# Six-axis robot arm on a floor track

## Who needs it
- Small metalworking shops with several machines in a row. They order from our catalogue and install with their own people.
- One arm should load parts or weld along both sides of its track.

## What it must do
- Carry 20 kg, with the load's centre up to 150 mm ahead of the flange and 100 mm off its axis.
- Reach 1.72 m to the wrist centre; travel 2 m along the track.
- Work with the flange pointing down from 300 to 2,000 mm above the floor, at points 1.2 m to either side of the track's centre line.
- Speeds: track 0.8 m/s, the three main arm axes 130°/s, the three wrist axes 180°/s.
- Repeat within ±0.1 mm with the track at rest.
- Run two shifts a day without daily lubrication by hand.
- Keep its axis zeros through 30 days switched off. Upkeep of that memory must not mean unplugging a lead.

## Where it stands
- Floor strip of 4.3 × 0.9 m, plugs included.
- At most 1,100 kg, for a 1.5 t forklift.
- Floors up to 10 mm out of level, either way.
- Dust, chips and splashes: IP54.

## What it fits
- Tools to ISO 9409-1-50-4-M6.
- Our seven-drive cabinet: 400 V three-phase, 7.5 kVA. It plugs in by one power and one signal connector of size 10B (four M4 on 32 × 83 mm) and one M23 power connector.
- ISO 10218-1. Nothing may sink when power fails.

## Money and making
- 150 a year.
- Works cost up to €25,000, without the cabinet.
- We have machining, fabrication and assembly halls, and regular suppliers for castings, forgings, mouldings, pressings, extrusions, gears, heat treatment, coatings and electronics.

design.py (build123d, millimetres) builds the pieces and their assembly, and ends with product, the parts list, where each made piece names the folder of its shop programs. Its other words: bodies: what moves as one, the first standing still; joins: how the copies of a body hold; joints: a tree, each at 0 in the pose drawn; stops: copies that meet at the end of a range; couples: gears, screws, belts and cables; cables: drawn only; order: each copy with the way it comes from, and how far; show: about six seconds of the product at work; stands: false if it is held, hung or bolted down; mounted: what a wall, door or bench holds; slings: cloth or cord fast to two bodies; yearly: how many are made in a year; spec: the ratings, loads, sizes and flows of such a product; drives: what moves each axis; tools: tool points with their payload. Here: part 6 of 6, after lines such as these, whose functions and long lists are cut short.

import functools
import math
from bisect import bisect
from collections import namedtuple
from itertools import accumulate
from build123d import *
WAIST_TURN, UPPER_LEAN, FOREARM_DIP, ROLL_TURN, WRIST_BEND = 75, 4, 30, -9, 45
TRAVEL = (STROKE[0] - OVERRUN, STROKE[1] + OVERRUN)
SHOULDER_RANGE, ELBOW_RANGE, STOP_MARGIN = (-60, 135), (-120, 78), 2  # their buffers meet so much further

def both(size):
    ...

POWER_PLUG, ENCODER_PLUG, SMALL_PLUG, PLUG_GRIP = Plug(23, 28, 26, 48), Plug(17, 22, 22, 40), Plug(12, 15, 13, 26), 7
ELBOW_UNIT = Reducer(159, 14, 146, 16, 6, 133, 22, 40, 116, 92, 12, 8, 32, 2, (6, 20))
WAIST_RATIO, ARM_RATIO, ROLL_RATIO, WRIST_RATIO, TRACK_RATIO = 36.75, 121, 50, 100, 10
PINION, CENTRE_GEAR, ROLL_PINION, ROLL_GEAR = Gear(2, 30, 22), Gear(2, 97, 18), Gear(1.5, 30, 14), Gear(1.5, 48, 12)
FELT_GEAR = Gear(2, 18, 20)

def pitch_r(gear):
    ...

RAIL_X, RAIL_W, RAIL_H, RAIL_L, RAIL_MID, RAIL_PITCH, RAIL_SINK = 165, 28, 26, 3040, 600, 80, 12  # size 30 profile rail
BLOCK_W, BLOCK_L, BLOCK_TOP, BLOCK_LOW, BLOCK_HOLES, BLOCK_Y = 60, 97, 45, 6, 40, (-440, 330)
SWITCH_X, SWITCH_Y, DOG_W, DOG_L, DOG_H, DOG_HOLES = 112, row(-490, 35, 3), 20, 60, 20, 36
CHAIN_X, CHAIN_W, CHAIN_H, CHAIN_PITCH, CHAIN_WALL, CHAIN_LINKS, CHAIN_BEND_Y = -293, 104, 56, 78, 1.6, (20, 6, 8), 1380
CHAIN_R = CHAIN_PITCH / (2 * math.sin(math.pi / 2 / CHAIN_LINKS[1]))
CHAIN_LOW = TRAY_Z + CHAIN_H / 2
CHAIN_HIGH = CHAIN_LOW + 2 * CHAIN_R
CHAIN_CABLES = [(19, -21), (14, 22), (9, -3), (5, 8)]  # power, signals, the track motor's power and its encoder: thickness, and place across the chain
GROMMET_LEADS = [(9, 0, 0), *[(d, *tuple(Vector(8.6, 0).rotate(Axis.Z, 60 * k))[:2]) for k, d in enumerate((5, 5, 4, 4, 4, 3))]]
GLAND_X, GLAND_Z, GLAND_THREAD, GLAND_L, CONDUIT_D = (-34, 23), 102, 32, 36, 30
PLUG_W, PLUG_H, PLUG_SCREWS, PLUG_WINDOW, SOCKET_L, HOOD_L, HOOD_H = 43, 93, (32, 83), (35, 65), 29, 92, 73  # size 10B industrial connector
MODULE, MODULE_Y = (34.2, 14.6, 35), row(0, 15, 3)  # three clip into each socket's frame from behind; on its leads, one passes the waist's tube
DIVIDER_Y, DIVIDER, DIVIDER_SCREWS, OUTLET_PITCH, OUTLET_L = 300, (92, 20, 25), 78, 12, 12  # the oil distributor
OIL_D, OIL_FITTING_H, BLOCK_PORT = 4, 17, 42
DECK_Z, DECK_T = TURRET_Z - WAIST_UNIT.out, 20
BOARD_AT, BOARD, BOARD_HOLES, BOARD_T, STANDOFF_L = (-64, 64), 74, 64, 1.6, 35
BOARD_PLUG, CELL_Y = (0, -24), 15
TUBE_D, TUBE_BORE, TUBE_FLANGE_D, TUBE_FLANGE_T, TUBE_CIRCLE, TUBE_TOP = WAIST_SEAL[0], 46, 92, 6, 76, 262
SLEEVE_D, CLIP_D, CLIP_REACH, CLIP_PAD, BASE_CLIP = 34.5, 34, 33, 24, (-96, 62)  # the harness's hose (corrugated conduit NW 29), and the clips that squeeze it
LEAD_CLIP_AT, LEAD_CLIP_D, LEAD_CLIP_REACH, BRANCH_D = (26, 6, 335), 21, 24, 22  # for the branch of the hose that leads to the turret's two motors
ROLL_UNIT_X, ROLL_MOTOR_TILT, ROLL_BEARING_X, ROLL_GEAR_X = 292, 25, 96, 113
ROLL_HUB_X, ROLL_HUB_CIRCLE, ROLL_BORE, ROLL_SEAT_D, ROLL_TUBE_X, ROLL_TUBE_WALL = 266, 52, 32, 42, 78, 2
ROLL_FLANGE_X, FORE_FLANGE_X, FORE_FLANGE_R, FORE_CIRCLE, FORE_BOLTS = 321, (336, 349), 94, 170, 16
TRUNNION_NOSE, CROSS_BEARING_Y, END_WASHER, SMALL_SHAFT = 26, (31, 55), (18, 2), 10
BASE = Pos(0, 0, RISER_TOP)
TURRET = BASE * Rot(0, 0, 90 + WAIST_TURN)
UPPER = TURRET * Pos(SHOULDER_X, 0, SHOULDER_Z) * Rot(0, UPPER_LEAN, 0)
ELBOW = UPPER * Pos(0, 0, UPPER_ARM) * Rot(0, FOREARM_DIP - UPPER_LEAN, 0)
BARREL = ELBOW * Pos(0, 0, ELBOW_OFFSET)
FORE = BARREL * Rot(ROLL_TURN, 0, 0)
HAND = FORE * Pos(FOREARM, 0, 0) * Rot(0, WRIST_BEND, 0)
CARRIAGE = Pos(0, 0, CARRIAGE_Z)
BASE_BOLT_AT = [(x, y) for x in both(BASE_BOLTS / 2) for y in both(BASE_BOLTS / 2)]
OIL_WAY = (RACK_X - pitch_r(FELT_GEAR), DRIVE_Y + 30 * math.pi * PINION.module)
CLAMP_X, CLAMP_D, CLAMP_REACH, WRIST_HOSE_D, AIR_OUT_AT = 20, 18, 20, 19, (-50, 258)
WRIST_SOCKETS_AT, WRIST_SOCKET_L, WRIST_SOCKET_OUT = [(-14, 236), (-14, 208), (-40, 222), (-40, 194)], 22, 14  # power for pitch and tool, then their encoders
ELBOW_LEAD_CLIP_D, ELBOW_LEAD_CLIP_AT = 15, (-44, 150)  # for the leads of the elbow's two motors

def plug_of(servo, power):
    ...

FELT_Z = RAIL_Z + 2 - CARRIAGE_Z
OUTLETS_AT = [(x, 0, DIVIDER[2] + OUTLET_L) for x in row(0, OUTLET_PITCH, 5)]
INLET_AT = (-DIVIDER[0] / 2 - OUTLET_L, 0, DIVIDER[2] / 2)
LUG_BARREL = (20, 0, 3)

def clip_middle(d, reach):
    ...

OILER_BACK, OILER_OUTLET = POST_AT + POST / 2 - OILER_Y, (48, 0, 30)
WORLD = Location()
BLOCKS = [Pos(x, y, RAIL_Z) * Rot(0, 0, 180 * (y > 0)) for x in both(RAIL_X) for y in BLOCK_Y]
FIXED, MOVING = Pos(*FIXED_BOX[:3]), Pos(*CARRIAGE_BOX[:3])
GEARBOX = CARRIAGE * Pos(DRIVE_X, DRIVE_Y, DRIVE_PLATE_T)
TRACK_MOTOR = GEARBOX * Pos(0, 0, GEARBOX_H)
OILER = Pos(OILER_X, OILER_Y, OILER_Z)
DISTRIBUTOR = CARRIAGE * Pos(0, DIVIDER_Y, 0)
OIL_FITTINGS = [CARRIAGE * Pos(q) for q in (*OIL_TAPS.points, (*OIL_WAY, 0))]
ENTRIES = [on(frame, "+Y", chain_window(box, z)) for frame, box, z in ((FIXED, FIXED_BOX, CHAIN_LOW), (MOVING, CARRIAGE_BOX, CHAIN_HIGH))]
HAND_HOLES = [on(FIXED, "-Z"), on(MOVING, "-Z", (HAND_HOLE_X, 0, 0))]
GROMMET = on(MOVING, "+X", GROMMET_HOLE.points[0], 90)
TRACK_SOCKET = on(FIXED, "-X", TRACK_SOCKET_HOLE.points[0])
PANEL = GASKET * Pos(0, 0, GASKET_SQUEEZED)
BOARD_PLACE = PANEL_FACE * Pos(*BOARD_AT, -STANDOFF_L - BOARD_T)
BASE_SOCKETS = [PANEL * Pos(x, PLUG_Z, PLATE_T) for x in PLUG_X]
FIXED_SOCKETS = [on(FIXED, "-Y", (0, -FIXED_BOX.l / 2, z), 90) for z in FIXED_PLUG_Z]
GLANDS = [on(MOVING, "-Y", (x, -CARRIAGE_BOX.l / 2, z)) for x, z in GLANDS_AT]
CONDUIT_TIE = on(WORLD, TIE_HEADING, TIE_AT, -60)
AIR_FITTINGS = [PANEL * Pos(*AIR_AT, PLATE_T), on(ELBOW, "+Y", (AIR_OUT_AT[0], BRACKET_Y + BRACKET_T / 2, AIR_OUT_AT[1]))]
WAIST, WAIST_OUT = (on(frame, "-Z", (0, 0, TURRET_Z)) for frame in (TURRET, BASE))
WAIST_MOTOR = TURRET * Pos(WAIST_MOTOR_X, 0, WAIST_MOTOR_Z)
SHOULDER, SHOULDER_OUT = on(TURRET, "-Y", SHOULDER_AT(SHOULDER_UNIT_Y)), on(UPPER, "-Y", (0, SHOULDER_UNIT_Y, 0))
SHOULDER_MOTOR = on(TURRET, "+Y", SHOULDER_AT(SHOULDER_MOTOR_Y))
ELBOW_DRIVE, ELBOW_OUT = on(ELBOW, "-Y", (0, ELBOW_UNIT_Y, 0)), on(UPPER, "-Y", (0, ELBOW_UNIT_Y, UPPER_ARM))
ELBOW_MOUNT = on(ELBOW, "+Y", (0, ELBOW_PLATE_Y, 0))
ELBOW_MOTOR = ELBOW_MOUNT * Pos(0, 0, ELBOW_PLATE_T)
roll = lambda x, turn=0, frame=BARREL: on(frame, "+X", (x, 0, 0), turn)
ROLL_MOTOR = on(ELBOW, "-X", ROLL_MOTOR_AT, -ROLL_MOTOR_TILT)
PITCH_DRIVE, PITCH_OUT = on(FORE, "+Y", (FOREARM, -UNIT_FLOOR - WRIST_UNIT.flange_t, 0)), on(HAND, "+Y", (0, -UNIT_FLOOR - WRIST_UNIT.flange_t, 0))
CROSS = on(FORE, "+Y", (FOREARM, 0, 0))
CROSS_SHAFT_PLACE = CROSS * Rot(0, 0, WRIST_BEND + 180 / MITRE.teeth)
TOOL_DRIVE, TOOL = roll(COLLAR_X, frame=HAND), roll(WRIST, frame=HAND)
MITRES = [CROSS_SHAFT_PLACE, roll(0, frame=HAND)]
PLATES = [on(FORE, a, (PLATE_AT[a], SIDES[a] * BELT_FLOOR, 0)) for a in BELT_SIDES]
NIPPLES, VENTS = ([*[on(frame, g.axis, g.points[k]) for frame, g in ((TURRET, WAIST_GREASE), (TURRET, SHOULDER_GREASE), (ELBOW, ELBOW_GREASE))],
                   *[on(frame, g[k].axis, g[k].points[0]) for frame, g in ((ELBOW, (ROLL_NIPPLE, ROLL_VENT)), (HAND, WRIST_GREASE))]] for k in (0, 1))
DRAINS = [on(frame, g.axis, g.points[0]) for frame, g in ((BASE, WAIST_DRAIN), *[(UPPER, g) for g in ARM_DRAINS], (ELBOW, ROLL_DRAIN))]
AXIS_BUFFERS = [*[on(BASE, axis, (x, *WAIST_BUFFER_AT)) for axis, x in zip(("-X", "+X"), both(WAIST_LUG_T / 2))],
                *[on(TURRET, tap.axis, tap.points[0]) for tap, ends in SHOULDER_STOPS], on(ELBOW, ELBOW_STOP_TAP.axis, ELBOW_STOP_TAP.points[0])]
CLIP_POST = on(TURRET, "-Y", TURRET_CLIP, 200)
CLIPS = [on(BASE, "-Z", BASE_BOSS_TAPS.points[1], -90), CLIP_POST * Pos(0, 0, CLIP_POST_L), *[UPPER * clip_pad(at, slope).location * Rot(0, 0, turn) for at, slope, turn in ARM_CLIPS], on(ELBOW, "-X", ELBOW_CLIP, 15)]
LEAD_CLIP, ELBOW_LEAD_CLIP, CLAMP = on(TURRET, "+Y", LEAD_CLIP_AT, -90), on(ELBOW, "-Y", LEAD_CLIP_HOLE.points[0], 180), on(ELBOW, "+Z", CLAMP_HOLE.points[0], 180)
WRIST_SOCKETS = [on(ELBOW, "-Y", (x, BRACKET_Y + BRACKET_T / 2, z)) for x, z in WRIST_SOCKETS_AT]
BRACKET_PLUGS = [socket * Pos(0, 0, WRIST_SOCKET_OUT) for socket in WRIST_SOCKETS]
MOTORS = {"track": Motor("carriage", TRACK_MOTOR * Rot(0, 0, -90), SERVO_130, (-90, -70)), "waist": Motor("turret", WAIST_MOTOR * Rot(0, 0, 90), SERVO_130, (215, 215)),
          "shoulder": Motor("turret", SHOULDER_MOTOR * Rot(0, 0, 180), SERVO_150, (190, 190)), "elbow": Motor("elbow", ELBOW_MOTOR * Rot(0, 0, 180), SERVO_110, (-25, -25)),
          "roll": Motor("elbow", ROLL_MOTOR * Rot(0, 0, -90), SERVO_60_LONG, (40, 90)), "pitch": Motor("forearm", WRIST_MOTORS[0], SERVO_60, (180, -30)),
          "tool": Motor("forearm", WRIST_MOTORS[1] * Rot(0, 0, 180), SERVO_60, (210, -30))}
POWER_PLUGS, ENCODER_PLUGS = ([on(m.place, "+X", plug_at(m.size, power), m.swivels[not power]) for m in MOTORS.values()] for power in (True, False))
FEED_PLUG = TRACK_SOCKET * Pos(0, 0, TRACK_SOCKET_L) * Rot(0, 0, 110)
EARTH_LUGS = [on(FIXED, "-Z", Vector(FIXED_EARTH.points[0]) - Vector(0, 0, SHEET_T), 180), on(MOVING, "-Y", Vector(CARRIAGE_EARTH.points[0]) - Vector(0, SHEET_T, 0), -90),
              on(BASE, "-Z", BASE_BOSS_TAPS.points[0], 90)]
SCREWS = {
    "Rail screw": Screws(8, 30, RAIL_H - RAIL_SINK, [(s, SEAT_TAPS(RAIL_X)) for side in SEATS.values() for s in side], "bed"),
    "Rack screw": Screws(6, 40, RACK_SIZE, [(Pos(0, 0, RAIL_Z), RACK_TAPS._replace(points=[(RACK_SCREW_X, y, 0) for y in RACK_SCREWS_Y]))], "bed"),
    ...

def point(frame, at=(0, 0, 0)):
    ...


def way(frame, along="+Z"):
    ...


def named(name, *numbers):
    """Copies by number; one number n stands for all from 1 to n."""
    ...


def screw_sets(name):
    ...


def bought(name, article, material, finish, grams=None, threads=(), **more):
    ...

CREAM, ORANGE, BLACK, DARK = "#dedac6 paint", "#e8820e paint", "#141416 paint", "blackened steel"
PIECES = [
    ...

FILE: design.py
    *[bought(n, f"rubber-lined P-clip {d}", "stainless steel", "zinc steel") for n, d in (("Cable clamp", CLAMP_D), ("Lead clip", LEAD_CLIP_D), ("Elbow lead clip", ELBOW_LEAD_CLIP_D), ("Harness clip", CLIP_D))],
    *[bought(f"Lubricator {n}", "electric oil lubricator 24 V 20 W, 0.8 l", m, f, g) for n, m, f, g in (
        ("pump", "aluminium", "#5c1414 paint", 2200), ("collar", "aluminium", "#b0a078 paint", 300), ("tank", "PC", "#3d4252 plastic", 900))],
    {name: {"bought": f"{'ISO7380' if s.button else 'ISO4762'} M{s.d}x{s.length}", "finish": DARK} for name, s in SCREWS.items()},
]

BODIES = {
    "bed": ["Bed beam-1"],
    "carriage": [*named("Guide block", 4), "Carriage plate-1", "Striker-1", "Felt gear axle-1", *named("Track switch", 3), *named("Switch nut", 3), "Gearbox plate-1", "Track gearbox case-1", "Track motor-1", "Chain spacer-1", "Chain arm-1",
                 "Carriage box-1", "Carriage box lid-1", *named("Conduit gland", 2), "Cable tie-1", "Blanking plug-1", *named("Gland nut", 3), "Grommet-1", "Drag chain-1", "Near bellows-1", "Far bellows-1", "Riser foot-1", *named("Riser post", 3),
                 "Lubricator post-1", "Riser top-1", *named("Dowel", 2), *named("Diamond pin", 2), "Lubricator pump-1", "Lubricator collar-1", "Lubricator tank-1", "Base-1", "Waist cable tube-1", "Tube O-ring-1", "Plate gasket-1",
                 *named("Clinch nut", 11, 12, 13, 14), *named("Earth lug", 2, 3), "Earth stud-2", "Earth nut-2", "Oil distributor-1", *named("Oil fitting", 5), "Harness clip-1", "Clip screw-1",
                 "Cable entry-2", "Box gasket-2", "Box cover-2", "Power plug-1", "Encoder plug-1", *named("Axis buffer", 2), "Waist dowel-1", "Drain plug-1",
                 "Connector plate-1", *named("Standoff", 4), "Battery board-1", "Battery gasket-1", "Battery cover-1", *named("Harness grommet", 2), "Air fitting-1", "Air fitting nut-1", "Panel socket-2", "Signal socket-2",
                 *named("Power module", 4, 5, 6), *named("Signal module", 4, 5, 6), "Plug hood-2", "Signal hood-2", "Waist reducer output-1"],
    "track pinion": ["Track gearbox output-1", "Track pinion-1", "Track washer-1"],
    "felt gear": ["Felt gear-1"],
    "track rotor": ["Track rotor-1", "Track gearbox input-1"],
    "turret": ["Turret-1", "Waist reducer case-1", "Waist O-ring-1", "Centre bearing outer-1", "Waist seal-1", "Waist motor-1", "Shoulder reducer case-1", "Shoulder O-ring-1", "Shoulder motor-1", *named("Grease nipple", 2),
               *named("Vent plug", 2), "Waist stop-1", "Clip post-1", "Harness clip-2", "Lead clip-1", *named("Axis buffer", 3, 4), *named("Power plug", 2, 3), *named("Encoder plug", 2, 3)],
    "waist gear": ["Centre gear-1", "Waist reducer input-1", "Centre bearing inner-1"],
    "waist rotor": ["Waist rotor-1", "Pinion-1", "Pinion washer-1"],
    "upper arm": ["Upper arm-1", "Shoulder reducer output-1", "Elbow reducer output-1", "Elbow buffer-1", *named("Harness clip", 3, 4), *named("Clip screw", 2, 3),
                  "Shoulder dowel-1", "Elbow dowel-1", *named("Drain plug", 2, 3)],
    "shoulder rotor": ["Shoulder rotor-1", "Shoulder reducer input-1"],
    "elbow": ["Elbow housing-1", "Elbow reducer case-1", "Elbow O-ring-1", "Elbow motor plate-1", "Elbow motor-1", "Cable bracket-1", "Cable clamp-1", "Air fitting-2", "Air fitting nut-2", *named("Clamp nut", 2),
              *named("Thread insert", ELBOW_UNIT.count), "Drain plug-4", "Elbow lead clip-1", *named("Wrist power socket", 2), *named("Wrist encoder socket", 2), *named("Wrist socket nut", 4),
              *named("Grease nipple", 3, 4), *named("Vent plug", 3, 4), "Roll reducer case-1", "Roll O-ring-1", "Roll bearing outer-1", "Roll seal-1", "Roll motor-1",
              "Harness clip-5", "Clip screw-4", "Axis buffer-5", "Power plug-4", "Encoder plug-4", *named("Small power plug", 1, 4, 5), *named("Small encoder plug", 1, 4, 5)],
    "elbow rotor": ["Elbow rotor-1", "Elbow reducer input-1"],
    "roll input": ["Roll wave generator-1", "Roll drive tube-1", "Roll gear-1", "Roll bearing inner-1"],
    "roll rotor": ["Roll rotor-1", "Roll pinion-1", "End washer-1"],
    "forearm": ["Forearm-1", "Roll reducer output-1", "Roll flange-1", "Roll cable tube-1", "Roll grommet-1", "Roll cable grip-1", *named("Cover gasket", 2), *named("Forearm cover", 2), *named("Motor plate", 2), *named("Wrist motor", 2),
                "Pitch belt-1", "Tool belt-1", "Pitch reducer case-1", "Trunnion-1", "Support bearing inner-1", *named("Cross bearing outer", 2), "Cross seal-1",
                "Roll dowel-1", "Forearm dowel-1", *named("Small power plug", 2, 3), *named("Small encoder plug", 2, 3)],
    "pitch rotor": ["Wrist rotor-1", "Motor pulley-1", "Pulley flange-1", "Pulley screw-1"],
    "tool rotor": ["Wrist rotor-2", "Motor pulley-2", "Pulley flange-2", "Pulley screw-2"],
    "pitch input": ["Pitch wave generator-1", "Input pulley-1", "End washer-2", "Pulley screw-3"],
    "cross shaft": ["Cross shaft-1", *named("Key", 2), "Mitre gear-1", *named("Cross bearing inner", 2), "Bearing spacer-1", "Input pulley-2", "End washer-3", "Pulley screw-4"],
    "wrist": ["Wrist housing-1", "Pitch reducer output-1", "Support bearing outer-1", "Tool reducer case-1", "Pitch dowel-1", "Grease nipple-5", "Vent plug-5"],
    "tool input": ["Tool wave generator-1", "Mitre gear-2", "Set screw-1"],
    "flange": ["Tool flange-1", "Tool reducer output-1", "Tool dowel-1", "Test weight-1"],
}
for name, s in SCREWS.items():
    if s.body:
        BODIES[s.body] += sum(screw_sets(name), [])


def hinge(name, base, body, frame, along="+Z", limits=None, pose=0):
    return {"name": name, "type": "hinge", "on": base, "moves": body, "at": point(frame), "axis": way(frame, along), **({"range": [v - pose for v in limits]} if limits else {})}


def couple(follows, drive, ratio, follower, driver, **more):
    return {"follows": follows, "drive": drive, **({"ratio": ratio} if ratio else {}), "between": [follower, driver], **more}


def drive(joint, motor, rotor, rated, peak, speed, **more):
    return {"joint": joint, "by": [motor, rotor], "rated": rated, "peak": peak, "speed": speed, "brake": True, **more}


# ---------------------------------------------------------------- order of assembly
def put(names, frame=WORLD, along="+Z", travel=120, **more):
    return {"put": [names] if isinstance(names, str) else names, "from": way(frame, along), "travel": travel, **more}


def first(*names):
    return {"put": list(names)}


def screw(name, *sets, travel=0):
    s = SCREWS[name]
    return [put(names, frame, g.axis, travel or s.length + 2) for k, (names, (frame, g)) in enumerate(zip(screw_sets(name), s.into)) if not sets or k in sets]


def group(name, steps, *arrival, **more):
    return [{"group": name, "steps": steps}, put("@" + name, *arrival, **more)]


def unit(joint, inner="reducer input"):
    return [f"{joint} reducer case-1", f"{joint} reducer output-1", f"{joint} {inner}-1"]


def rings(name, k=1):
    return [f"{name} inner-{k}", f"{name} outer-{k}"]


def wrist_motor(k):
    plate = PLATES[k - 1]
    return [*group(f"wrist motor {k}", [first(f"Motor plate-{k}"), put([f"Wrist motor-{k}", f"Wrist rotor-{k}"], plate, "-Z", 40), *screw("Wrist motor screw", k - 1), put(f"Motor pulley-{k}", plate, "+Z", 30)], plate, "+Z", 140),
            *screw("Motor plate screw", k - 1)]


def wrist_plugs(k):
    """They go in by the window over the motor's tail, while both sides of the forearm are open."""
    aside, out = (Vector(way(frame, axis)) for frame, axis in ((POWER_PLUGS[k + 4], "+Z"), (PLATES[k - 1], "-Z")))
    return [{"put": [f"Small {kind} plug-{k + 1}"], "path": [list(aside * (PLUG_GRIP + 1)), list(out * 80)]} for kind in ("power", "encoder")]


def wrist_belt(k):
    plate = PLATES[k - 1]
    return [put(("Pitch belt-1", "Tool belt-1")[k - 1], plate, "+Z", 30), put(f"Pulley flange-{k}", plate, "+Z", 10), *screw("Pulley screw", k - 1),
            put(f"Cover gasket-{k}", plate, "+Z", 30), put(f"Forearm cover-{k}", plate, "+Z", 30), *screw("Cover screw", k - 1)]


def each(name, places, travel, start=1):
    """Copies that go in one by one, each along its own z."""
    return [put(f"{name}-{k}", place, "+Z", travel) for k, place in enumerate(places, start)]


def by_hand_hole(name, place, box, off="-Z"):
    """It comes up through a box's hand hole, and across to its wall."""
    away = Vector(way(place, off)) * 30
    across = HAND_HOLES[box].position - place.position - away
    return {"put": [name], "path": [list(away), [across.X, across.Y, 0], [0, 0, across.Z - 40]]}


def close_box(k, screws):
    return [put(f"Box gasket-{k}", WORLD, "-Z", 10), put(f"Box cover-{k}", WORLD, "-Z", 10), *screw(screws)]


# Each socket of the fixed box and of the base, with its three modules.
SOCKET_UNITS = [[f"Panel socket-{k}", f"Signal socket-{k}", *[n for kind in ("Power", "Signal") for n in named(f"{kind} module", *range(3 * k - 2, 3 * k + 1))]] for k in (1, 2)]
BED_STEPS = [
    first("Bed beam-1"), put(named("Cross member", 5), WORLD, "+X"), put("Bed beam-2", WORLD, "+X"), put(named("Stop block", 2)),
    *[put(f"{n}-{k}") for k in (1, 2) for n in ("Rail seat", "Rack seat")], put("End plate-1", WORLD, "-Y"), put("End plate-2", WORLD, "+Y"),
    put(named("Foot lug", 1, 3, 5, 7, 9), WORLD, "-X"), put(named("Foot lug", 2, 4, 6, 8, 10), WORLD, "+X"), put(named("Foot rib", 10), WORLD, "-Z", 70),
    put(named("Foot nut", *range(5, 11)), WORLD, "-Z", 20), put(named("End foot", 4) + named("Middle foot", 6), WORLD, "-Z", 80), put(named("Foot nut", 4), travel=60),
    put(named("Track buffer", 1, 2), WORLD, "+Y", 35), put(named("Track buffer", 3, 4), WORLD, "-Y", 35),
    put(named("Rail", 2)), *screw("Rail screw"), put("Rack-1"), *screw("Rack screw"), put(named("Switch dog", 2)), *screw("Dog screw"),
    *[{"put": named("Guide block", k, k + 2), "path": [[0, RAIL_MID - RAIL_L / 2 - BLOCK_L - BLOCK_Y[k - 1], 0], [0, 0, 100]]} for k in (2, 1)]]
CARRIAGE_STEPS = [
    *group("carriage", [first("Carriage plate-1"), put("Striker-1", WORLD, "-Z"), *screw("Striker screw"), put(["Felt gear-1", "Felt gear axle-1"], WORLD, "-Z", 30)]), *screw("Block screw"),
    put(named("Track switch", 3), travel=60), put(named("Switch nut", 3), travel=40), put(["Dowel-1", "Diamond pin-1"], travel=30),
    put(named("Oil fitting", 5), travel=20), put("Oil distributor-1"), *screw("Distributor screw"),
    *group("track drive", [first("Track gearbox case-1", "Track gearbox output-1", "Track gearbox input-1"), put("Gearbox plate-1", WORLD, "-Z"), *screw("Gearbox screw"),
                           put("Track pinion-1", WORLD, "-Z", 60), put("Track washer-1", WORLD, "-Z", 10), *screw("Track pinion screw")]),
    *screw("Gearbox plate screw"), put(["Track motor-1", "Track rotor-1"]), *screw("Track motor screw"),
    *group("riser", [first("Riser foot-1"), put(named("Riser post", 3) + ["Lubricator post-1"]), put("Riser top-1")], WORLD, "+Z", 400), *screw("Riser bolt"), put(["Dowel-2", "Diamond pin-2"], travel=30),
    put("Near bellows-1"), put("Far bellows-1"), *screw("Bellows screw"), put(named("Clamping strip", 2), WORLD, "-Z", 40), *screw("End plate screw"),
    put(["Lubricator pump-1", "Lubricator collar-1", "Lubricator tank-1"], WORLD, "+Y"), *screw("Lubricator screw"),
    put("Side guard-1", WORLD, "-X"), put("Side guard-2", WORLD, "+X"), *screw("Guard screw"),
    *group("tray", [first("Chain tray-1"), *group("fixed box", [
        first("Fixed box-1"), put(named("Clinch nut", 8), WORLD, "+Y", 10), *group("fixed lid", [first("Fixed box lid-1"), put(named("Clinch nut", 9, 10), WORLD, "-Y", 10)]), put("Box floor-1", WORLD, "-Z"),
        *screw("Earth stud", 0), put("Earth lug-1", WORLD, "-Z", 130), put("Earth nut-1", WORLD, "-Z", 130), put("Cable entry-1", WORLD, "+Y", 20),
        put("Track socket-1", WORLD, "-X", 20), by_hand_hole("Track socket nut-1", TRACK_SOCKET, 0), put(SOCKET_UNITS[0], WORLD, "-Y", 40), *screw("Fixed socket screw")]),
        *screw("Floor screw"), *close_box(1, "Fixed cover screw")], WORLD, "-X", 200),
    *screw("Tray screw"), put("Chain spacer-1"),
    *group("carriage box", [
        first("Carriage box-1"), *group("carriage lid", [first("Carriage box lid-1"), put(named("Clinch nut", 11, 12, 13, 14), WORLD, "-Y", 10)], WORLD, "+Z", 140), put("Chain arm-1", WORLD, "-Z"),
        *screw("Earth stud", 1), *[by_hand_hole(f"Earth {n}-2", EARTH_LUGS[1], 1, "+Z") for n in ("lug", "nut")],
        put([*named("Conduit gland", 2), "Blanking plug-1"], WORLD, "-Y", 20), *[by_hand_hole(f"Gland nut-{k}", gland, 1) for k, gland in enumerate(GLANDS, 1)],
        put("Grommet-1", WORLD, "+X", 10), put("Cable entry-2", WORLD, "+Y", 20), *close_box(2, "Carriage cover screw")], WORLD, "+Z", 140), *screw("Spacer screw"),
    put("Drag chain-1", WORLD, "-X", 200, in_place="threaded"),  # it is laid in its tray and folded over
    *screw("Fixed chain screw"), *screw("Moving chain screw")]

# The two thin bearings are warmed and shrunk on their journals at the bench, and slide into their housings.
WAIST_STEPS = [
    *group("waist", [
        first("Turret-1"), put("Waist seal-1", TURRET, "-Z"),
        *group("waist reducer", [first(*unit("Waist")), put("Waist O-ring-1", travel=30), put("Centre gear-1", travel=30), *screw("Centre gear screw"),
                                 put(rings("Centre bearing"), travel=20), put("Waist dowel-1", WORLD, "-Z", 20)], TURRET, "-Z"), *screw("Waist case screw"),
        put("Base-1", BASE, "-Z"), *screw("Waist output screw"), *each("Drain plug", DRAINS[:1], 20),
        put("Tube O-ring-1", BASE, "-Z"), put("Waist cable tube-1", BASE, "-Z", 280), *screw("Cable tube screw"), put("Harness grommet-2", BASE, "-Z", 20)]),
    *[{"put": [f"Base bolt-{k}"], "path": [[0, 0, 60], [0, y, 0]]} for k, (x, y) in enumerate(BASE_BOLT_AT, 1)],
    put("Harness grommet-1", travel=20), put("Waist stop-1", TURRET, "-X", 30), *screw("Waist stop screw"), *each("Axis buffer", AXIS_BUFFERS[:4], 12),
    *group("waist motor", [first("Waist motor-1", "Waist rotor-1"), put("Pinion-1", WORLD, "-Z", 60), put("Pinion washer-1", WORLD, "-Z", 10), *screw("Waist pinion screw")], WORLD, "+Z", 100), *screw("Waist motor screw"),
    *group("shoulder reducer", [first(*unit("Shoulder")), put("Shoulder O-ring-1", SHOULDER, "-Z", 60), put("Shoulder dowel-1", SHOULDER, "+Z", 20)], SHOULDER), *screw("Shoulder case screw"),
    put(["Shoulder motor-1", "Shoulder rotor-1"], SHOULDER_MOTOR), *screw("Shoulder motor screw"), *screw("Shoulder draw bolt", travel=75),
    put("Upper arm-1", SHOULDER), *screw("Shoulder output screw"), put("Elbow buffer-1", UPPER, "+X", 20), *screw("Buffer screw")]
ELBOW_STEPS = [
    *group("elbow", [
        first("Elbow housing-1"), put(named("Thread insert", ELBOW_UNIT.count), ELBOW_DRIVE, "+Z", 20),
        *group("elbow reducer", [first(*unit("Elbow")), put("Elbow O-ring-1", ELBOW_DRIVE, "-Z", 90), put("Elbow dowel-1", ELBOW_DRIVE, "+Z", 20)], ELBOW_DRIVE), *screw("Elbow case screw"),
        put("Elbow motor plate-1", ELBOW_MOUNT), *screw("Elbow plate screw"), put(["Elbow motor-1", "Elbow rotor-1"], ELBOW_MOUNT), *screw("Elbow motor screw"), *screw("Elbow draw bolt", travel=100),
        *group("roll reducer", [first(*unit("Roll", "wave generator")), put("Roll O-ring-1", FORE, "-X", 30), put("Roll dowel-1", FORE, "+X", 20),
                                put("Roll drive tube-1", FORE, "-X", 30), *screw("Drive tube screw"), put("Roll gear-1", FORE, "-X", 40), put(rings("Roll bearing"), FORE, "-X", 15)], FORE, "+X", 260),
        *screw("Roll case screw"),
        *group("roll flange", [first("Roll flange-1"), put("Roll cable tube-1", FORE, "+X", 270), put("Forearm dowel-1", FORE, "+X", 20)], FORE, "+X", 280), *screw("Roll output screw"),
        put("Roll seal-1", ELBOW, "-X", 40), put("Roll grommet-1", ELBOW, "-X", 20), put("Roll cable grip-1", ELBOW, "+X", 20),
        *group("roll motor", [first("Roll motor-1", "Roll rotor-1"), put("Roll pinion-1", FORE, "+X", 40), put("End washer-1", FORE, "+X", 10), *screw("Roll pinion screw")], FORE, "-X", 220), *screw("Roll motor screw"),
        *each("Grease nipple", NIPPLES[3:4], 15, 4),
        *group("cable bracket", [first("Cable bracket-1"), put("Cable clamp-1", CLAMP, "+Z", 10), *screw("Clamp screw", 0), put("Clamp nut-1", CLAMP, "-Z", 15)], ELBOW, "-X", 200), *screw("Bracket screw"),
        put("Air fitting-2", ELBOW, "+Y", 20), put("Air fitting nut-2", ELBOW, "-Y", 20), *each("Axis buffer", AXIS_BUFFERS[4:], 12, 5)], ELBOW, "+Y"),
    *screw("Elbow output screw"), *each("Drain plug", DRAINS[1:], 20, 2), *each("Grease nipple", NIPPLES[:3], 15), *each("Vent plug", VENTS[:4], 15)]
FOREARM_BOLT_STEPS = [{"put": [f"Forearm bolt-{(4 * k + j) % FORE_BOLTS + 1}" for j in range(-2, 2)], "path": [list(Vector(way(FORE, "+X")) * 27), list(Vector(way(FORE, side)) * 80)]}
                      for k, side in enumerate(("+Y", "+Z", "-Y", "-Z"))]
WRIST_STEPS = [
    *group("forearm", [
        first("Forearm-1"), put("Wrist housing-1", HAND, "+X", 150),
        *group("pitch reducer", [first(*unit("Pitch", "wave generator")), put("Pitch dowel-1", FORE, "+Y", 10)], FORE, "-Y", 60), *screw("Fork screw", 0), *screw("Pitch output screw"), put(rings("Support bearing"), FORE, "+Y", 60),
        *group("trunnion", [first("Trunnion-1"), put(rings("Cross bearing", 1), CROSS, "-Z", 30), put("Cross seal-1", CROSS, "+Z", 30), put("Bearing spacer-1", CROSS, "+Z", 30), put(rings("Cross bearing", 2), CROSS, "+Z", 30),
                            *group("cross shaft", [first("Cross shaft-1"), put("Key-1", CROSS_SHAFT_PLACE, "+X", 10), put("Mitre gear-1", CROSS, "+Z", 80)], CROSS, "-Z", 70),
                            put("Key-2", CROSS_SHAFT_PLACE, "+X", 10), put("Input pulley-2", CROSS, "+Z", 30), put("End washer-3", CROSS, "+Z", 10), *screw("Pulley screw", 3)], CROSS, "+Z", 80),
        *screw("Fork screw", 1),
        *group("tool reducer", [first(*unit("Tool", "wave generator")), put("Mitre gear-2", TOOL, "-Z", 30), put("Set screw-1", MITRES[1], "-X", 10)], TOOL, "+Z", 90), *screw("Tool case screw"),
        put("Tool dowel-1", TOOL, "+Z", 10), put("Tool flange-1", TOOL, "+Z", 20), *screw("Tool flange screw"), *each("Grease nipple", NIPPLES[4:], 15, 5), *each("Vent plug", VENTS[4:], 15, 5),
        put("Input pulley-1", FORE, "-Y", 30), put("End washer-2", FORE, "-Y", 10), *screw("Pulley screw", 2)], FORE, "+X", 60),
    *FOREARM_BOLT_STEPS, *[step for steps in (wrist_motor, wrist_plugs, wrist_belt) for k in (1, 2) for step in steps(k)],
    put(named("Wrist power socket", 2) + named("Wrist encoder socket", 2), ELBOW, "+Y", WRIST_SOCKET_OUT + 2), put(named("Wrist socket nut", 4), ELBOW, "-Y", 15),
    *each("Harness clip", CLIPS[:1], 140), *screw("Clip screw", 0, travel=140), put("Clip post-1", CLIP_POST, "+Z", 30), *each("Harness clip", CLIPS[1:], 30, 2), *screw("Post screw"), *screw("Clip screw", 1, 2, 3),
    put("Lead clip-1", LEAD_CLIP, "+Z", 30), *screw("Lead clip screw"),
    put("Elbow lead clip-1", ELBOW_LEAD_CLIP, "+Z", 10), *screw("Clamp screw", 1), put("Clamp nut-2", ELBOW_LEAD_CLIP, "-Z", 15),
    *each("Small encoder plug", BRACKET_PLUGS[2:], 10, 4), *each("Small power plug", BRACKET_PLUGS[:2], 10, 4),
    *each("Power plug", [*POWER_PLUGS[:4], FEED_PLUG], 10), *each("Encoder plug", ENCODER_PLUGS[:4], 10), *each("Small power plug", POWER_PLUGS[4:5], 10), *each("Small encoder plug", ENCODER_PLUGS[4:5], 10),
    {"put": ["Earth lug-3"], "path": [[0, 0, -30], [0, 40, 0], [0, 0, -110]]}, *screw("Earth screw", travel=140),
    *group("connector plate", [first("Connector plate-1"), put(named("Standoff", 4), PANEL, "+Z", 40), put("Battery board-1", PANEL, "-Z", 30), *screw("Board screw"),
                               put(SOCKET_UNITS[1], PANEL, "+Z", 40), *screw("Base socket screw"), put("Air fitting-1", PANEL, "+Z", 20), put("Air fitting nut-1", PANEL, "-Z", 20), put("Plate gasket-1", PANEL, "-Z", 50)], PANEL, "+Z", 60),
    *screw("Plate screw"), put("Battery gasket-1", PANEL, "+Z", 10), put("Battery cover-1", PANEL, "+Z", 10), *screw("Standoff screw"), put(named("Plug hood", 2) + named("Signal hood", 2), WORLD, "-Y", 30),
    {"put": ["Cable tie-1"], "in_place": "tied"}, put("Test weight-1", TOOL, "+Z", 30), *screw("Weight screw")]


# ---------------------------------------------------------------- cables
def via(body, frame, at, heading):
    return body, Vector(point(frame, at)), Vector(way(frame, heading))


def strand(route, u=0, v=0):
    """One cable of a bundle, laid beside the bundle's middle line."""
    across, last, out = Plane((0, 0, 0), z_dir=route[0][2]).x_dir, route[0][2], []
    for body, at, heading in route:
        if last.cross(heading).length > 1e-6:
            across = across.rotate(Axis((0, 0, 0), last.cross(heading)), last.get_angle(heading))
        out.append((body, at + across * u + heading.cross(across) * v, last := heading))
    return out


def laid(near, far, frame=WORLD, points=(), step=16):
    """Two routes, joined by a fair curve through points and in steps of that length; its first half goes with the near route's body and the rest with the far one's."""
    (body, start, out), (other, end, into) = near[-1], far[0]
    line = Edge.make_spline([start, *[point(frame, q) for q in points], end], [out, into], scale=False)
    count = math.ceil(line.length / step)
    return [*near, *[(other if 2 * k > count else body, line @ (k / count), line % (k / count)) for k in range(1, count)], *far]


def ahead(place, length):
    body, at, heading = place
    return body, at + heading * length, heading


def cable(d, *routes, finish="black rubber"):
    return {"d": d, "finish": finish, "through": [[body, list(at), list(heading)] for route in routes for body, at, heading in route]}


def into_plug(body, place, kind):
    return [via(body, place, (kind.reach, 0, kind.rise), "-X")]


def plug(axis, power):
    """Where a lead enters a motor's plug."""
    motor, k = MOTORS[axis], list(MOTORS).index(axis)
    return into_plug(motor.body, (POWER_PLUGS if power else ENCODER_PLUGS)[k], plug_of(motor.size, power))


def loose(body, *points, frame=WORLD):
    """Points of a cable that hangs free; it heads from each one's neighbour to the next."""
    return [via(body, frame, q, tuple(Vector(b) - Vector(a))) for a, q, b in zip(points, points[1:], points[2:])]


def back_of(body, socket, u=0, v=0):
    return [via(body, socket, (u, v, -12), "-Z")]


# The arm's harness. In the base it makes a bow, so that the connector plate can be drawn off
IN_CLIPS = [via(body, place, clip_middle(CLIP_D, CLIP_REACH), heading) for body, place, heading in zip(("carriage", "turret", "upper arm", "upper arm", "elbow"), CLIPS, ("+X", "-X", "-X", "+X", "+X"))]
IN_LEAD_CLIP, IN_ELBOW_CLIP = via("turret", LEAD_CLIP, clip_middle(LEAD_CLIP_D, LEAD_CLIP_REACH), "+X"), via("elbow", ELBOW_LEAD_CLIP, clip_middle(ELBOW_LEAD_CLIP_D, CLAMP_REACH), "+X")
IN_CLAMP, TUBE_MOUTH, PAST_CLIP = via("elbow", CLAMP, clip_middle(CLAMP_D, CLAMP_REACH), "-X"), via("turret", TURRET, (0, 0, TUBE_TOP), "+Z"), 12
BOW = laid([via("carriage", BASE, (-30, -258, 72), (-4, 1, 0))], IN_CLIPS[:1], BASE, [(-63, -233, 63), (-67, -209, 53)], 30)
IN_BASE = laid(BOW, [via("carriage", BASE, (0, 0, DECK_Z - 14), "+Z")], BASE, [(0, -31, 50)], 30)
# From clip to clip: the arch over the turret, the shoulder's loop (780 long), the run up the arm, and the elbow's loop (830 long). Over the joints' whole ranges neither loop bends tighter than 3.5 diameters.
HOSE_SPANS = [(TURRET, [(-8, -21, 330), (-34, -52, 375), (-78, -92, 400), (-141, -135, 388), (-179, -181, 332), (-161, -230, 273), (-102, -263, 242)], 45),
              (TURRET, [(149, -297, 309), (249, -304, 466), (197, -234, 637)], 135), (UPPER, [], 120),
              (UPPER, [(-6, -166, 561), (-23, -263, 657), (1, -350, 760), (80, -349, 867), (147, -242, 910)], 95)]
HOSE = [TUBE_MOUTH]
for clip, span in zip(IN_CLIPS[1:], HOSE_SPANS):
    HOSE = laid(HOSE, [clip], *span)
TRUNK = IN_BASE + HOSE
# Each motor's leads, for power and encoder: thickness, place in the trunk, and the way on from where they leave it; those of turret and elbow have a place in their own clip too.
Lead = namedtuple("Lead", "d place points in_clip", defaults=(None,))
LEADS = {"waist": (Lead(9, (-6.5, 7.5), [(-3, 49, 376), (-20, 102, 358)], (0, -4.5)), Lead(5, (-7, 0.5), [(-5, 28, 353)], (-6, 0))),
         "shoulder": (Lead(9, (2.5, 9.5), [(9, 22, 354)], (0, 4.5)), Lead(5, (4, 3), [(10, 18, 362)], (6, 0))),
         "elbow": (Lead(9, (-1.5, -3.5), [(-91, -23, 149), (-105, 30, 86)], (0, -3.5)), Lead(5, (-1, 3.5), [(-69, -46, 174), (-97, 34, 128), (-78, 146, 56)], (5.5, 1))),
         "roll": (Lead(7, (0.5, -11), [(-100, -29, 224), (-101, 52, 248)], (0, 4.5)), Lead(5, (-6.5, -10), [(-76, -54, 159), (-118, -8, 211)], (-5.5, 1))),
         "pitch": (Lead(7, (-10, -4.5), [(66, -81, 205)]), Lead(5, (-11.5, 3), [(73, -87, 202)])), "tool": (Lead(7, (9.5, 5.5), []), Lead(5, (6.5, -10), []))}
AIR_LINE = Lead(10, (9, -3), [(36, -74, 212), (9, -76, 216), (-27, -83, 239)])
AIR_BOW = [(22, -230, 81), (38, -172, 36)]
# The wrist's harness is one of its own, from the four sockets on the bracket through a hose and the roll tube: motor, power or not, place in the tube, and the ways before and after that.
WRIST_HOSE = [ahead(IN_CLAMP, -PAST_CLIP), IN_CLAMP, via("elbow", BARREL, (ROLL_TUBE_X + 6, 0, 0), "+X")]
WRIST_TRUNK = [*WRIST_HOSE, via("forearm", FORE, (FORE_FLANGE_X[1] + 2, 0, 0), "+X")]
WRIST_LEADS = [("pitch", True, (-3.6, 0), [(-31, 18, 220), (-37, 12, 189)], [(490, 3, 43), (550, 22, 43)]), ("tool", True, (3.6, 0), [(-34, 19, 213), (-64, 19, 191), (-51, 5, 158)], [(503, 9, 41), (588, -7, 29)]),
               ("pitch", False, (0, -5.1), [(-63, 26, 200), (-64, 25, 190)], [(504, 11, -39), (549, 27, -33)]), ("tool", False, (0, 5.1), [(-40, 3, 187), (-35, 9, 175)], [(386, 9, -7), (477, -3, -37)])]


def arm_cables():
    """From the modules in the base's sockets to each motor; the wrist's end in the plugs on the bracket."""
    at_bracket = {(axis, power): into_plug("elbow", place, SMALL_PLUG) for (axis, power, *rest), place in zip(WRIST_LEADS, BRACKET_PLUGS)}
    for k, (axis, leads) in enumerate(LEADS.items()):
        for power, lead in zip((True, False), leads):
            start, run = back_of("carriage", BASE_SOCKETS[not power], 8 * (-1) ** k, MODULE_Y[k // 2]), strand(TRUNK, *lead.place)
            if MOTORS[axis].body == "turret":
                run, frame = run[:len(IN_BASE) + 1] + strand([IN_LEAD_CLIP], *lead.in_clip), TURRET
            else:
                run, frame = (laid(run, strand([IN_ELBOW_CLIP], *lead.in_clip), step=30) if lead.in_clip else run), ELBOW
            yield cable(lead.d, laid(laid(start, run, step=30), at_bracket.get((axis, power)) or plug(axis, power), frame, lead.points))


def wrist_cables():
    for socket, (axis, power, place, before, after) in zip(WRIST_SOCKETS, WRIST_LEADS):
        run = laid([via("elbow", socket, (0, 0, -WRIST_SOCKET_L), "-Z")], strand(WRIST_TRUNK, *place), ELBOW, before, 12)
        yield cable(LEADS[axis][not power].d, laid(run, plug(axis, power), FORE, after))


def chain_run(start, points, x):
    """From a socket of the fixed box, through both cable entries, into the carriage's box."""
    bend = lambda y, height, heading: via("bed", WORLD, (CHAIN_X + x, y, height), heading)
    return laid(start, [via("bed", ENTRIES[0], (x, 0, -8), "+Z"), via("bed", ENTRIES[0], (x, 0, 10), "+Z"), bend(CHAIN_BEND_Y, CHAIN_LOW, "+Y"), bend(CHAIN_BEND_Y + CHAIN_R, CHAIN_LOW + CHAIN_R, "+Z"),
                        bend(CHAIN_BEND_Y, CHAIN_HIGH, "-Y"), via("carriage", ENTRIES[1], (x, 0, 10), "-Z"), via("carriage", ENTRIES[1], (x, 0, -8), "-Z")], FIXED, points, 20)


def out_of_box(route, hole):
    """Through a hole of the carriage box's grommet."""
    d, x, y = GROMMET_LEADS[hole]
    return laid(route, [via("carriage", GROMMET, (x, y, z), "+Z") for z in both(5)], step=30)


HOOD_MOUTH = (0, 0, SOCKET_L + HOOD_L + 30)
CONDUIT_LOOPS = [[(19, -560, 842), (-16, -666, 615), (-142, -640, 454)], [(82, -542, 856), (32, -689, 628), (-113, -615, 453)]]  # from the base to their tie
CHAIN_STARTS = [(back_of("bed", FIXED_SOCKETS[0], 0, MODULE_Y[-1]), []), (back_of("bed", FIXED_SOCKETS[1], -10, MODULE_Y[0]), [(18, -12, 72), (24, 16, 39)]), (back_of("bed", TRACK_SOCKET), [(-21, -1, 53)]),
                (back_of("bed", FIXED_SOCKETS[1], 8, MODULE_Y[1]), [])]
CHAIN_RUNS = [chain_run(*start, x) for start, (d, x) in zip(CHAIN_STARTS, CHAIN_CABLES)]
TRACK_CONDUIT = laid([via("carriage", WORLD, (-105, -445, 405), (0.6, -0.8, -0.15))], [via("carriage", WORLD, (90, -500, 584), (-0.75, 0, 0.65))], WORLD, [(-18, -498, 391), (113, -505, 416), (143, -501, 504)], 35)
# The track motor's power, its encoder and the backup pair: where each comes from, its hole in the grommet, its place in the third conduit, and the way on to its plug.
TRACK_LEADS = [(CHAIN_RUNS[2], 0, (3, 0), [(0, -547, 557), (19, -513, 488)]), (CHAIN_RUNS[3], 2, (-4.5, 0), [(80, -492, 590), (56, -443, 588)]),
               (back_of("carriage", GLANDS[1], 0, -9), 6, (-3, 4.5), [(62, -488, 589), (53, -452, 586)])]
SWITCH_LEADS = [[(-142, -387, 55), (-97, -482, 37), (81, -521, 46), (95, -523, 48)], [(-130, -331, 93), (-107, -440, 45), (4, -479, 36), (41, -485, 44)],
                [(-147, -334, 109), (-99, -417, 50), (31, -447, 43), (60, -453, 52)]]
# The lines from the distributor's outlets to each block and to the felt gear: outlet, fitting, and the way between.
OIL_LINES = [(0, 1, [(-50, 300, 62), (-140, 290, 44), (-165, 288, 30)]), (1, 0, [(-16, 270, 64), (-45, 120, 30), (-70, -200, 34), (-104, -335, 38), (-146, -390, 44), (-165, -398, 30)]),
             (2, 4, [(2, 270, 64), (20, 120, 30), (44, -125, 42), (47, -156, 30)]), (3, 2, [(18, 270, 64), (55, 120, 30), (80, -200, 34), (136, -285, 36), (160, -372, 44), (165, -398, 30)]),
             (4, 3, [(50, 300, 62), (140, 290, 44), (165, 288, 30)])]
EARTH_LEADS = [(back_of("bed", FIXED_SOCKETS[0], 12, 28), FIXED, [(-40, 18, 73)]), (back_of("carriage", GLANDS[0], 0, 11.7), MOVING, [(36, 15, 55)]),
               (back_of("carriage", BASE_SOCKETS[0], -12, -28), BASE, [(-53, -265, 37), (-91, -205, 86)])]

# Supply, from the controller's cabinet (400 V three-phase, 7.5 kVA; 20 A breaker, mains filter, seven servo drives with overload trip, braking resistor, 24 V supply, safety relay), which is left out:
#   drive outputs, 400 V: track, waist 7 A (20 A peak), shoulder 9 A (25 A peak), elbow 4 A (12 A peak), roll, pitch, tool 1.5 A (5 A peak)
#   24 V, 6 A, fused: seven brakes, each switched by its drive, by the signal connectors and then in the motor's power cable; three track switches; lubricator
#   5 V, 1.5 A: seven encoders, from their drives; 3.6 V backup from the cell on Battery board-1, spliced in at Signal socket-2 and, by a pair in the second conduit, in the carriage box for the track
# The arm's power runs Plug hood-1, Panel socket-1, drag chain, first conduit, Plug hood-2, Panel socket-2, then one cable to each motor: waist and shoulder on the six 40 A poles,
# the elbow on 16 A poles, and the three wrist axes on nine of the rest. The track motor's power has Track socket-1 (30 A) and a cable of its own through the chain.
# Signals go the same way by the signal hoods and sockets. Of their 75 poles the encoders take 28 and 7 for their screens, the brakes 14, the switches 5, the lubricator 2 and the backup 2.
# The track motor's two cables and the switches' leads leave the carriage box by its grommet. The overtravel switches and the stop buttons of pendant and
# cabinet open the safety relay's two channels, which take the torque off all drives and let the brakes close. So does the gate of the fence that it works in.
# Earth: a core of each motor's power cable, and a lead to a screw of its own in the base and to a stud in each junction box; the faces between these and the bed are left bare.
# Both harnesses are made and tested on the bench. The arm's is let down the waist tube by its six modules, one after another, which then clip into the sockets; the wrist's is drawn back
# through the roll tube by its four straight sockets, which are then nutted to the bracket. No motor plug passes a tube, and the slit grommets go on last.
# Every lead is a sheathed cable wherever it can be touched. Only where it twists, shut in by the base, the two cable tubes and their hoses, do its fine-stranded cores and screened pairs
# lie loose in a braid. Each hose is corrugated polyamide (the wrist's in two halves), and its end turns freely in the tube's grommet.
# The air line is a spare for a gripper, open at both ends until the user plugs it in.
CABLES = [
    *arm_cables(), *wrist_cables(),
    cable(AIR_LINE.d, laid(laid([via("carriage", AIR_FITTINGS[0], (0, 0, -14), "-Z")], strand(TRUNK, *AIR_LINE.place)[len(BOW) - 1:], BASE, AIR_BOW, 30),
                           [via("elbow", AIR_FITTINGS[1], (0, 0, -14), "+Z")], ELBOW, AIR_LINE.points)),
    cable(3, laid([via("carriage", BOARD_PLACE, (*BOARD_PLUG, BOARD_T + 7), "+Z")], [via("carriage", BASE_SOCKETS[1], (0, MODULE_Y[0], -12), "+Z")], BASE, [(-6, -311, 50), (38, -299, 57), (77, -303, 64)], 8), finish="red plastic"),
    cable(SLEEVE_D, [ahead(TUBE_MOUTH, -PAST_CLIP)], HOSE, [ahead(HOSE[-1], PAST_CLIP)], finish="black plastic"),
    cable(BRANCH_D, [via("turret", TURRET, (0, (SLEEVE_D - BRANCH_D) / 2, TUBE_TOP), "+Z"), IN_LEAD_CLIP, ahead(IN_LEAD_CLIP, PAST_CLIP)], finish="black plastic"),
    cable(WRIST_HOSE_D, WRIST_HOSE, finish="black plastic"),
    *[cable(d, run, [via("carriage", g, (0, 0, -12), "+Z"), via("carriage", g, (0, 0, GLAND_L), "+Z")]) for (d, x), run, g in zip(CHAIN_CABLES, CHAIN_RUNS, GLANDS[:2])],
    *[cable(4, laid(start, [via(start[0][0], lug, LUG_BARREL, "-X")], frame, points), finish="#9ab820 plastic") for lug, (start, frame, points) in zip(EARTH_LUGS, EARTH_LEADS)],
    *[cable(CONDUIT_D, laid(laid([via("carriage", socket, HOOD_MOUTH, "+Z")], [via("carriage", CONDUIT_TIE, (x, 0, 0), "+Z")], WORLD, loop, 50), [via("carriage", gland, (0, 0, GLAND_L - 4), "-Z")], step=50))
      for socket, x, loop, gland in zip(BASE_SOCKETS, both(CONDUIT_D / 2), CONDUIT_LOOPS, GLANDS)],
    *[cable(GROMMET_LEADS[hole][0], laid(laid(out_of_box(start, hole), strand(TRACK_CONDUIT, *place), step=30), plug("track", hole == 0), WORLD, points)) for start, hole, place, points in TRACK_LEADS],
    cable(24, TRACK_CONDUIT, finish="black plastic"),
    *[cable(4, laid(out_of_box(back_of("carriage", GLANDS[1], 4.5 * (k - 1), 9), 3 + k), [via("carriage", CARRIAGE, (SWITCH_X, y, 28), "-Z")], CARRIAGE, points), finish="grey plastic")
      for k, (y, points) in enumerate(zip(SWITCH_Y, SWITCH_LEADS))],
    cable(5, out_of_box(back_of("carriage", GLANDS[1], 10, 0), 1), loose("carriage", (-200, -308, 447), (-120, -280, 430), (-50, -200, 400), (-40, 0, 390), (-60, 225, 400), (-130, 290, 430)),
          [via("carriage", OILER, (32, 10, 12), "-X")]),
    cable(6, laid([via("carriage", OILER, OILER_OUTLET, "+X")], [via("carriage", DISTRIBUTOR, INLET_AT, "+X")], CARRIAGE, [(-100, 271, 100), (-88, 290, 40)], 12), finish="white plastic"),
    *[cable(OIL_D, [via("carriage", DISTRIBUTOR, OUTLETS_AT[outlet], "+Z")], loose("carriage", Vector(OUTLETS_AT[outlet]) + Vector(0, DIVIDER_Y, 25), *points, frame=CARRIAGE),
            [via("carriage", OIL_FITTINGS[fitting], (0, 0, OIL_FITTING_H), "-Z")], finish="white plastic") for outlet, fitting, points in OIL_LINES],
    *[cable(CONDUIT_D, [via("bed", s, HOOD_MOUTH, "+Z"), via("bed", WORLD, (x, y, z), (-0.25, -0.55, -0.8)), via("bed", WORLD, (x - 110, y - 170, CONDUIT_D / 2), (-0.6, -0.8, 0))])
      for s, x, y, z in zip(FIXED_SOCKETS, (-325, -312), (345, 315), (95, 125))],
    cable(11, [via("bed", FEED_PLUG, (POWER_PLUG.reach, 0, POWER_PLUG.rise), "+X"), via("bed", WORLD, (-440, 470, 5.5), (-0.4, -0.9, 0))]),
]

WELDS = ([("Cross member", k, f"Bed beam-{b}") for k in range(1, 6) for b in (1, 2)] + [("End plate", k, f"Bed beam-{b}") for k in (1, 2) for b in (1, 2)]
         + [(n, k, f"Bed beam-{b}") for b, n in ((1, "Rail seat"), (2, "Rack seat")) for k in (1, 2)] + [(n, k, f"Bed beam-{2 - k % 2}") for n in ("Foot lug", "Foot rib") for k in range(1, 11)]
         + [("Foot rib", k, f"Foot lug-{k}") for k in range(1, 11)]
         + [("Stop block", k, f"Cross member-{k + 2}") for k in (1, 2)] + [(n, k, plate) for n, k in (*[("Riser post", k) for k in (1, 2, 3)], ("Lubricator post", 1)) for plate in ("Riser foot-1", "Riser top-1")]
         + [(n, 1, f"{other}-1") for box, floor in (("Fixed box", "Box floor"), ("Carriage box", "Chain arm")) for n, other in ((box, f"{box} lid"), (box, floor), (f"{box} lid", floor))])
PRESSED = [*[(f"{n}-{k}", plate) for n in ("Dowel", "Diamond pin") for k, plate in ((1, "Carriage plate-1"), (2, "Riser top-1"))],
           *[(f"{n} dowel-1", f"{n} reducer output-1") for n in ("Waist", "Shoulder", "Elbow", "Roll", "Pitch", "Tool")], ("Forearm dowel-1", "Roll flange-1"),
           ("Harness grommet-1", "Waist cable tube-1"), ("Harness grommet-2", "Waist cable tube-1"), ("Roll grommet-1", "Roll cable tube-1"), ("Roll cable grip-1", "Roll cable tube-1"),
           ("Waist seal-1", "Turret-1"), ("Centre bearing inner-1", "Centre gear-1"), ("Roll seal-1", "Elbow housing-1"), ("Roll bearing inner-1", "Roll drive tube-1"), ("Roll gear-1", "Roll drive tube-1"),
           ("Roll cable tube-1", "Roll flange-1"), ("Cross seal-1", "Trunnion-1"),
           ("Support bearing outer-1", "Wrist housing-1"), ("Cross bearing outer-1", "Trunnion-1"), ("Cross bearing outer-2", "Trunnion-1"),
           *[(f"Clinch nut-{k}", "Fixed box-1" if k <= 8 else "Fixed box lid-1" if k <= 10 else "Carriage box lid-1") for k in range(1, 15)],
           *[(standoff, "Connector plate-1") for standoff in named("Standoff", 4)], ("Grommet-1", "Carriage box-1"),
           ("Support bearing inner-1", "Trunnion-1")]  # a push fit, so that this ring floats

product = {
    "name": "Six-axis arm on a floor track",
    "yearly": 150,
    "pieces": {name: piece for pieces in PIECES for name, piece in pieces.items()},
    "bodies": BODIES,
    "joins": [*[[f"{n}-{k}", other, "weld"] for n, k, other in WELDS],  # MAG fillet welds on bed and riser, TIG on the boxes
              *[[*pair, "press"] for pair in PRESSED],
              *[[f"{hood}-{k}", f"{socket}-{k}", "snap"] for hood, socket in (("Plug hood", "Panel socket"), ("Signal hood", "Signal socket")) for k in (1, 2)]],  # locking levers that swing over the hood's pegs
    "joints": [
        {"name": "track", "type": "slide", "on": "bed", "moves": "carriage", "at": point(BLOCKS[0], (0, 0, RAIL_H / 2)), "axis": [0, 1, 0], "range": list(TRAVEL)},
        hinge("waist", "carriage", "turret", WAIST, "-Z", (-165, 165), WAIST_TURN),  # the stop meets a buffer a degree further
        hinge("shoulder", "turret", "upper arm", SHOULDER, "-Z", SHOULDER_RANGE, UPPER_LEAN),
        hinge("elbow", "upper arm", "elbow", ELBOW_DRIVE, "-Z", ELBOW_RANGE, FOREARM_DIP - UPPER_LEAN),  # downward, the barrel meets the arm's buffer
        hinge("roll", "elbow", "forearm", roll(ROLL_UNIT_X), "+Z", (-175, 175), ROLL_TURN),
        hinge("pitch", "forearm", "wrist", CROSS, "+Z", (-122.5, 122.5), WRIST_BEND),
        hinge("tool", "wrist", "flange", TOOL_DRIVE, "+Z", (-360, 360)),
        hinge("felt gear", "carriage", "felt gear", CARRIAGE * Pos(*OIL_WAY, FELT_Z)), hinge("track pinion", "carriage", "track pinion", GEARBOX), hinge("track rotor", "carriage", "track rotor", TRACK_MOTOR),
        hinge("waist gear", "turret", "waist gear", WAIST, "-Z"), hinge("waist rotor", "turret", "waist rotor", WAIST_MOTOR),
        hinge("shoulder rotor", "turret", "shoulder rotor", SHOULDER_MOTOR), hinge("elbow rotor", "elbow", "elbow rotor", ELBOW_MOTOR),
        hinge("roll input", "elbow", "roll input", roll(ROLL_BEARING_X)), hinge("roll rotor", "elbow", "roll rotor", ROLL_MOTOR, "-Z"),
        hinge("pitch input", "forearm", "pitch input", PITCH_DRIVE), hinge("pitch rotor", "forearm", "pitch rotor", PLATES[0], "-Z"),
        hinge("tool input", "wrist", "tool input", TOOL_DRIVE), hinge("tool rotor", "forearm", "tool rotor", PLATES[1]),
        hinge("cross shaft", "wrist", "cross shaft", CROSS * Pos(0, 0, CROSS_BEARING_Y[0]))],  # it runs in the trunnion, on the pitch axis; its angle counts from the wrist, as its gear's does
    "stops": [{"joint": "track", "at": TRAVEL[0], "between": ["Striker-1", "Track buffer-1"]}, {"joint": "track", "at": TRAVEL[1], "between": ["Striker-1", "Track buffer-3"]}],
    "couples": [
        couple("track pinion", "track", -math.degrees(1 / pitch_r(PINION)), "Track pinion-1", "Rack-1"),
        couple("felt gear", "track", -math.degrees(1 / pitch_r(FELT_GEAR)), "Felt gear-1", "Rack-1"),
        couple("track rotor", "track pinion", TRACK_RATIO, "Track gearbox input-1", "Track gearbox output-1", unit=True),
        couple("waist gear", "waist", -WAIST_RATIO, "Waist reducer input-1", "Waist reducer output-1", unit=True),
        couple("waist rotor", "waist gear", -CENTRE_GEAR.teeth / PINION.teeth, "Pinion-1", "Centre gear-1"),
        couple("shoulder rotor", "shoulder", ARM_RATIO, "Shoulder reducer input-1", "Shoulder reducer output-1", unit=True),
        couple("elbow rotor", "elbow", -ARM_RATIO, "Elbow reducer input-1", "Elbow reducer output-1", unit=True),
        couple("roll input", "roll", -ROLL_RATIO, "Roll wave generator-1", "Roll reducer output-1", unit=True),
        couple("roll rotor", "roll input", -ROLL_GEAR.teeth / ROLL_PINION.teeth, "Roll pinion-1", "Roll gear-1"),
        couple("pitch input", "pitch", -WRIST_RATIO, "Pitch wave generator-1", "Pitch reducer output-1", unit=True),
        couple("pitch rotor", "pitch input", None, "Motor pulley-1", "Input pulley-1", belt="Pitch belt-1"),
        couple("tool input", "tool", -WRIST_RATIO, "Tool wave generator-1", "Tool reducer output-1", unit=True),
        couple("cross shaft", "tool input", -1, "Mitre gear-1", "Mitre gear-2"),
        couple("tool rotor", "cross shaft", None, "Motor pulley-2", "Input pulley-2", belt="Tool belt-1")],

    # Ratings are at most the reducer's, and at most what the motor gives through the gearing at 95% (planetary), 80% (cycloidal) or 70% (strain wave).
    # The waist's bearings take 2450 N m of tilt in service and 4900 in an emergency stop; the controller's ramps keep a loaded, stretched arm under the first.
    "drives": [drive("track", "Track motor-1", "Track rotor-1", 3000, 5300, 900), drive("waist", "Waist motor-1", "Waist rotor-1", 950, 2450, 148),
               drive("shoulder", "Shoulder motor-1", "Shoulder rotor-1", 1225, 3060, 148), drive("elbow", "Elbow motor-1", "Elbow rotor-1", 412, 1030, 148),
               drive("roll", "Roll motor-1", "Roll rotor-1", 99, 280, 222), drive("pitch", "Wrist motor-1", "Wrist rotor-1", 64, 107, 222),
               drive("tool", "Wrist motor-2", "Wrist rotor-2", 50, 107, 222, **{"with": "pitch"})],
    "tools": [{"on": "Tool flange-1", "at": point(TOOL), "payload_kg": 20}],
    "slings": [[name, "bed", "carriage"] for name in ("Near bellows-1", "Far bellows-1", "Drag chain-1")],  # pleats that fold and a chain that rolls over; none comes taut
    "cables": CABLES,
    "order": BED_STEPS + CARRIAGE_STEPS + WAIST_STEPS + ELBOW_STEPS + WRIST_STEPS,
    "show": [{"move": {"shoulder": 30, "elbow": 6, "pitch": -19}, "seconds": 1.2},
             {"move": {"shoulder": -15, "elbow": -20, "pitch": 45, "tool": 180}, "seconds": 1.2},
             {"move": {"track": 600, "waist": -170, "roll": 90}, "seconds": 2},
             {"move": {"shoulder": 35, "elbow": 0, "roll": 0, "pitch": -18, "tool": -180}, "seconds": 1.3},
             {"move": {"track": 0, "waist": 0, "shoulder": 0, "elbow": 0, "pitch": 0, "tool": 0}, "seconds": 2}],
    "stands": False,
    "mounted": named("End foot", 4) + named("Middle foot", 6),  # each by a floor anchor, which is not drawn
    "spec": {"grams": 860000, "volts": 400, "watts": 7500},
}
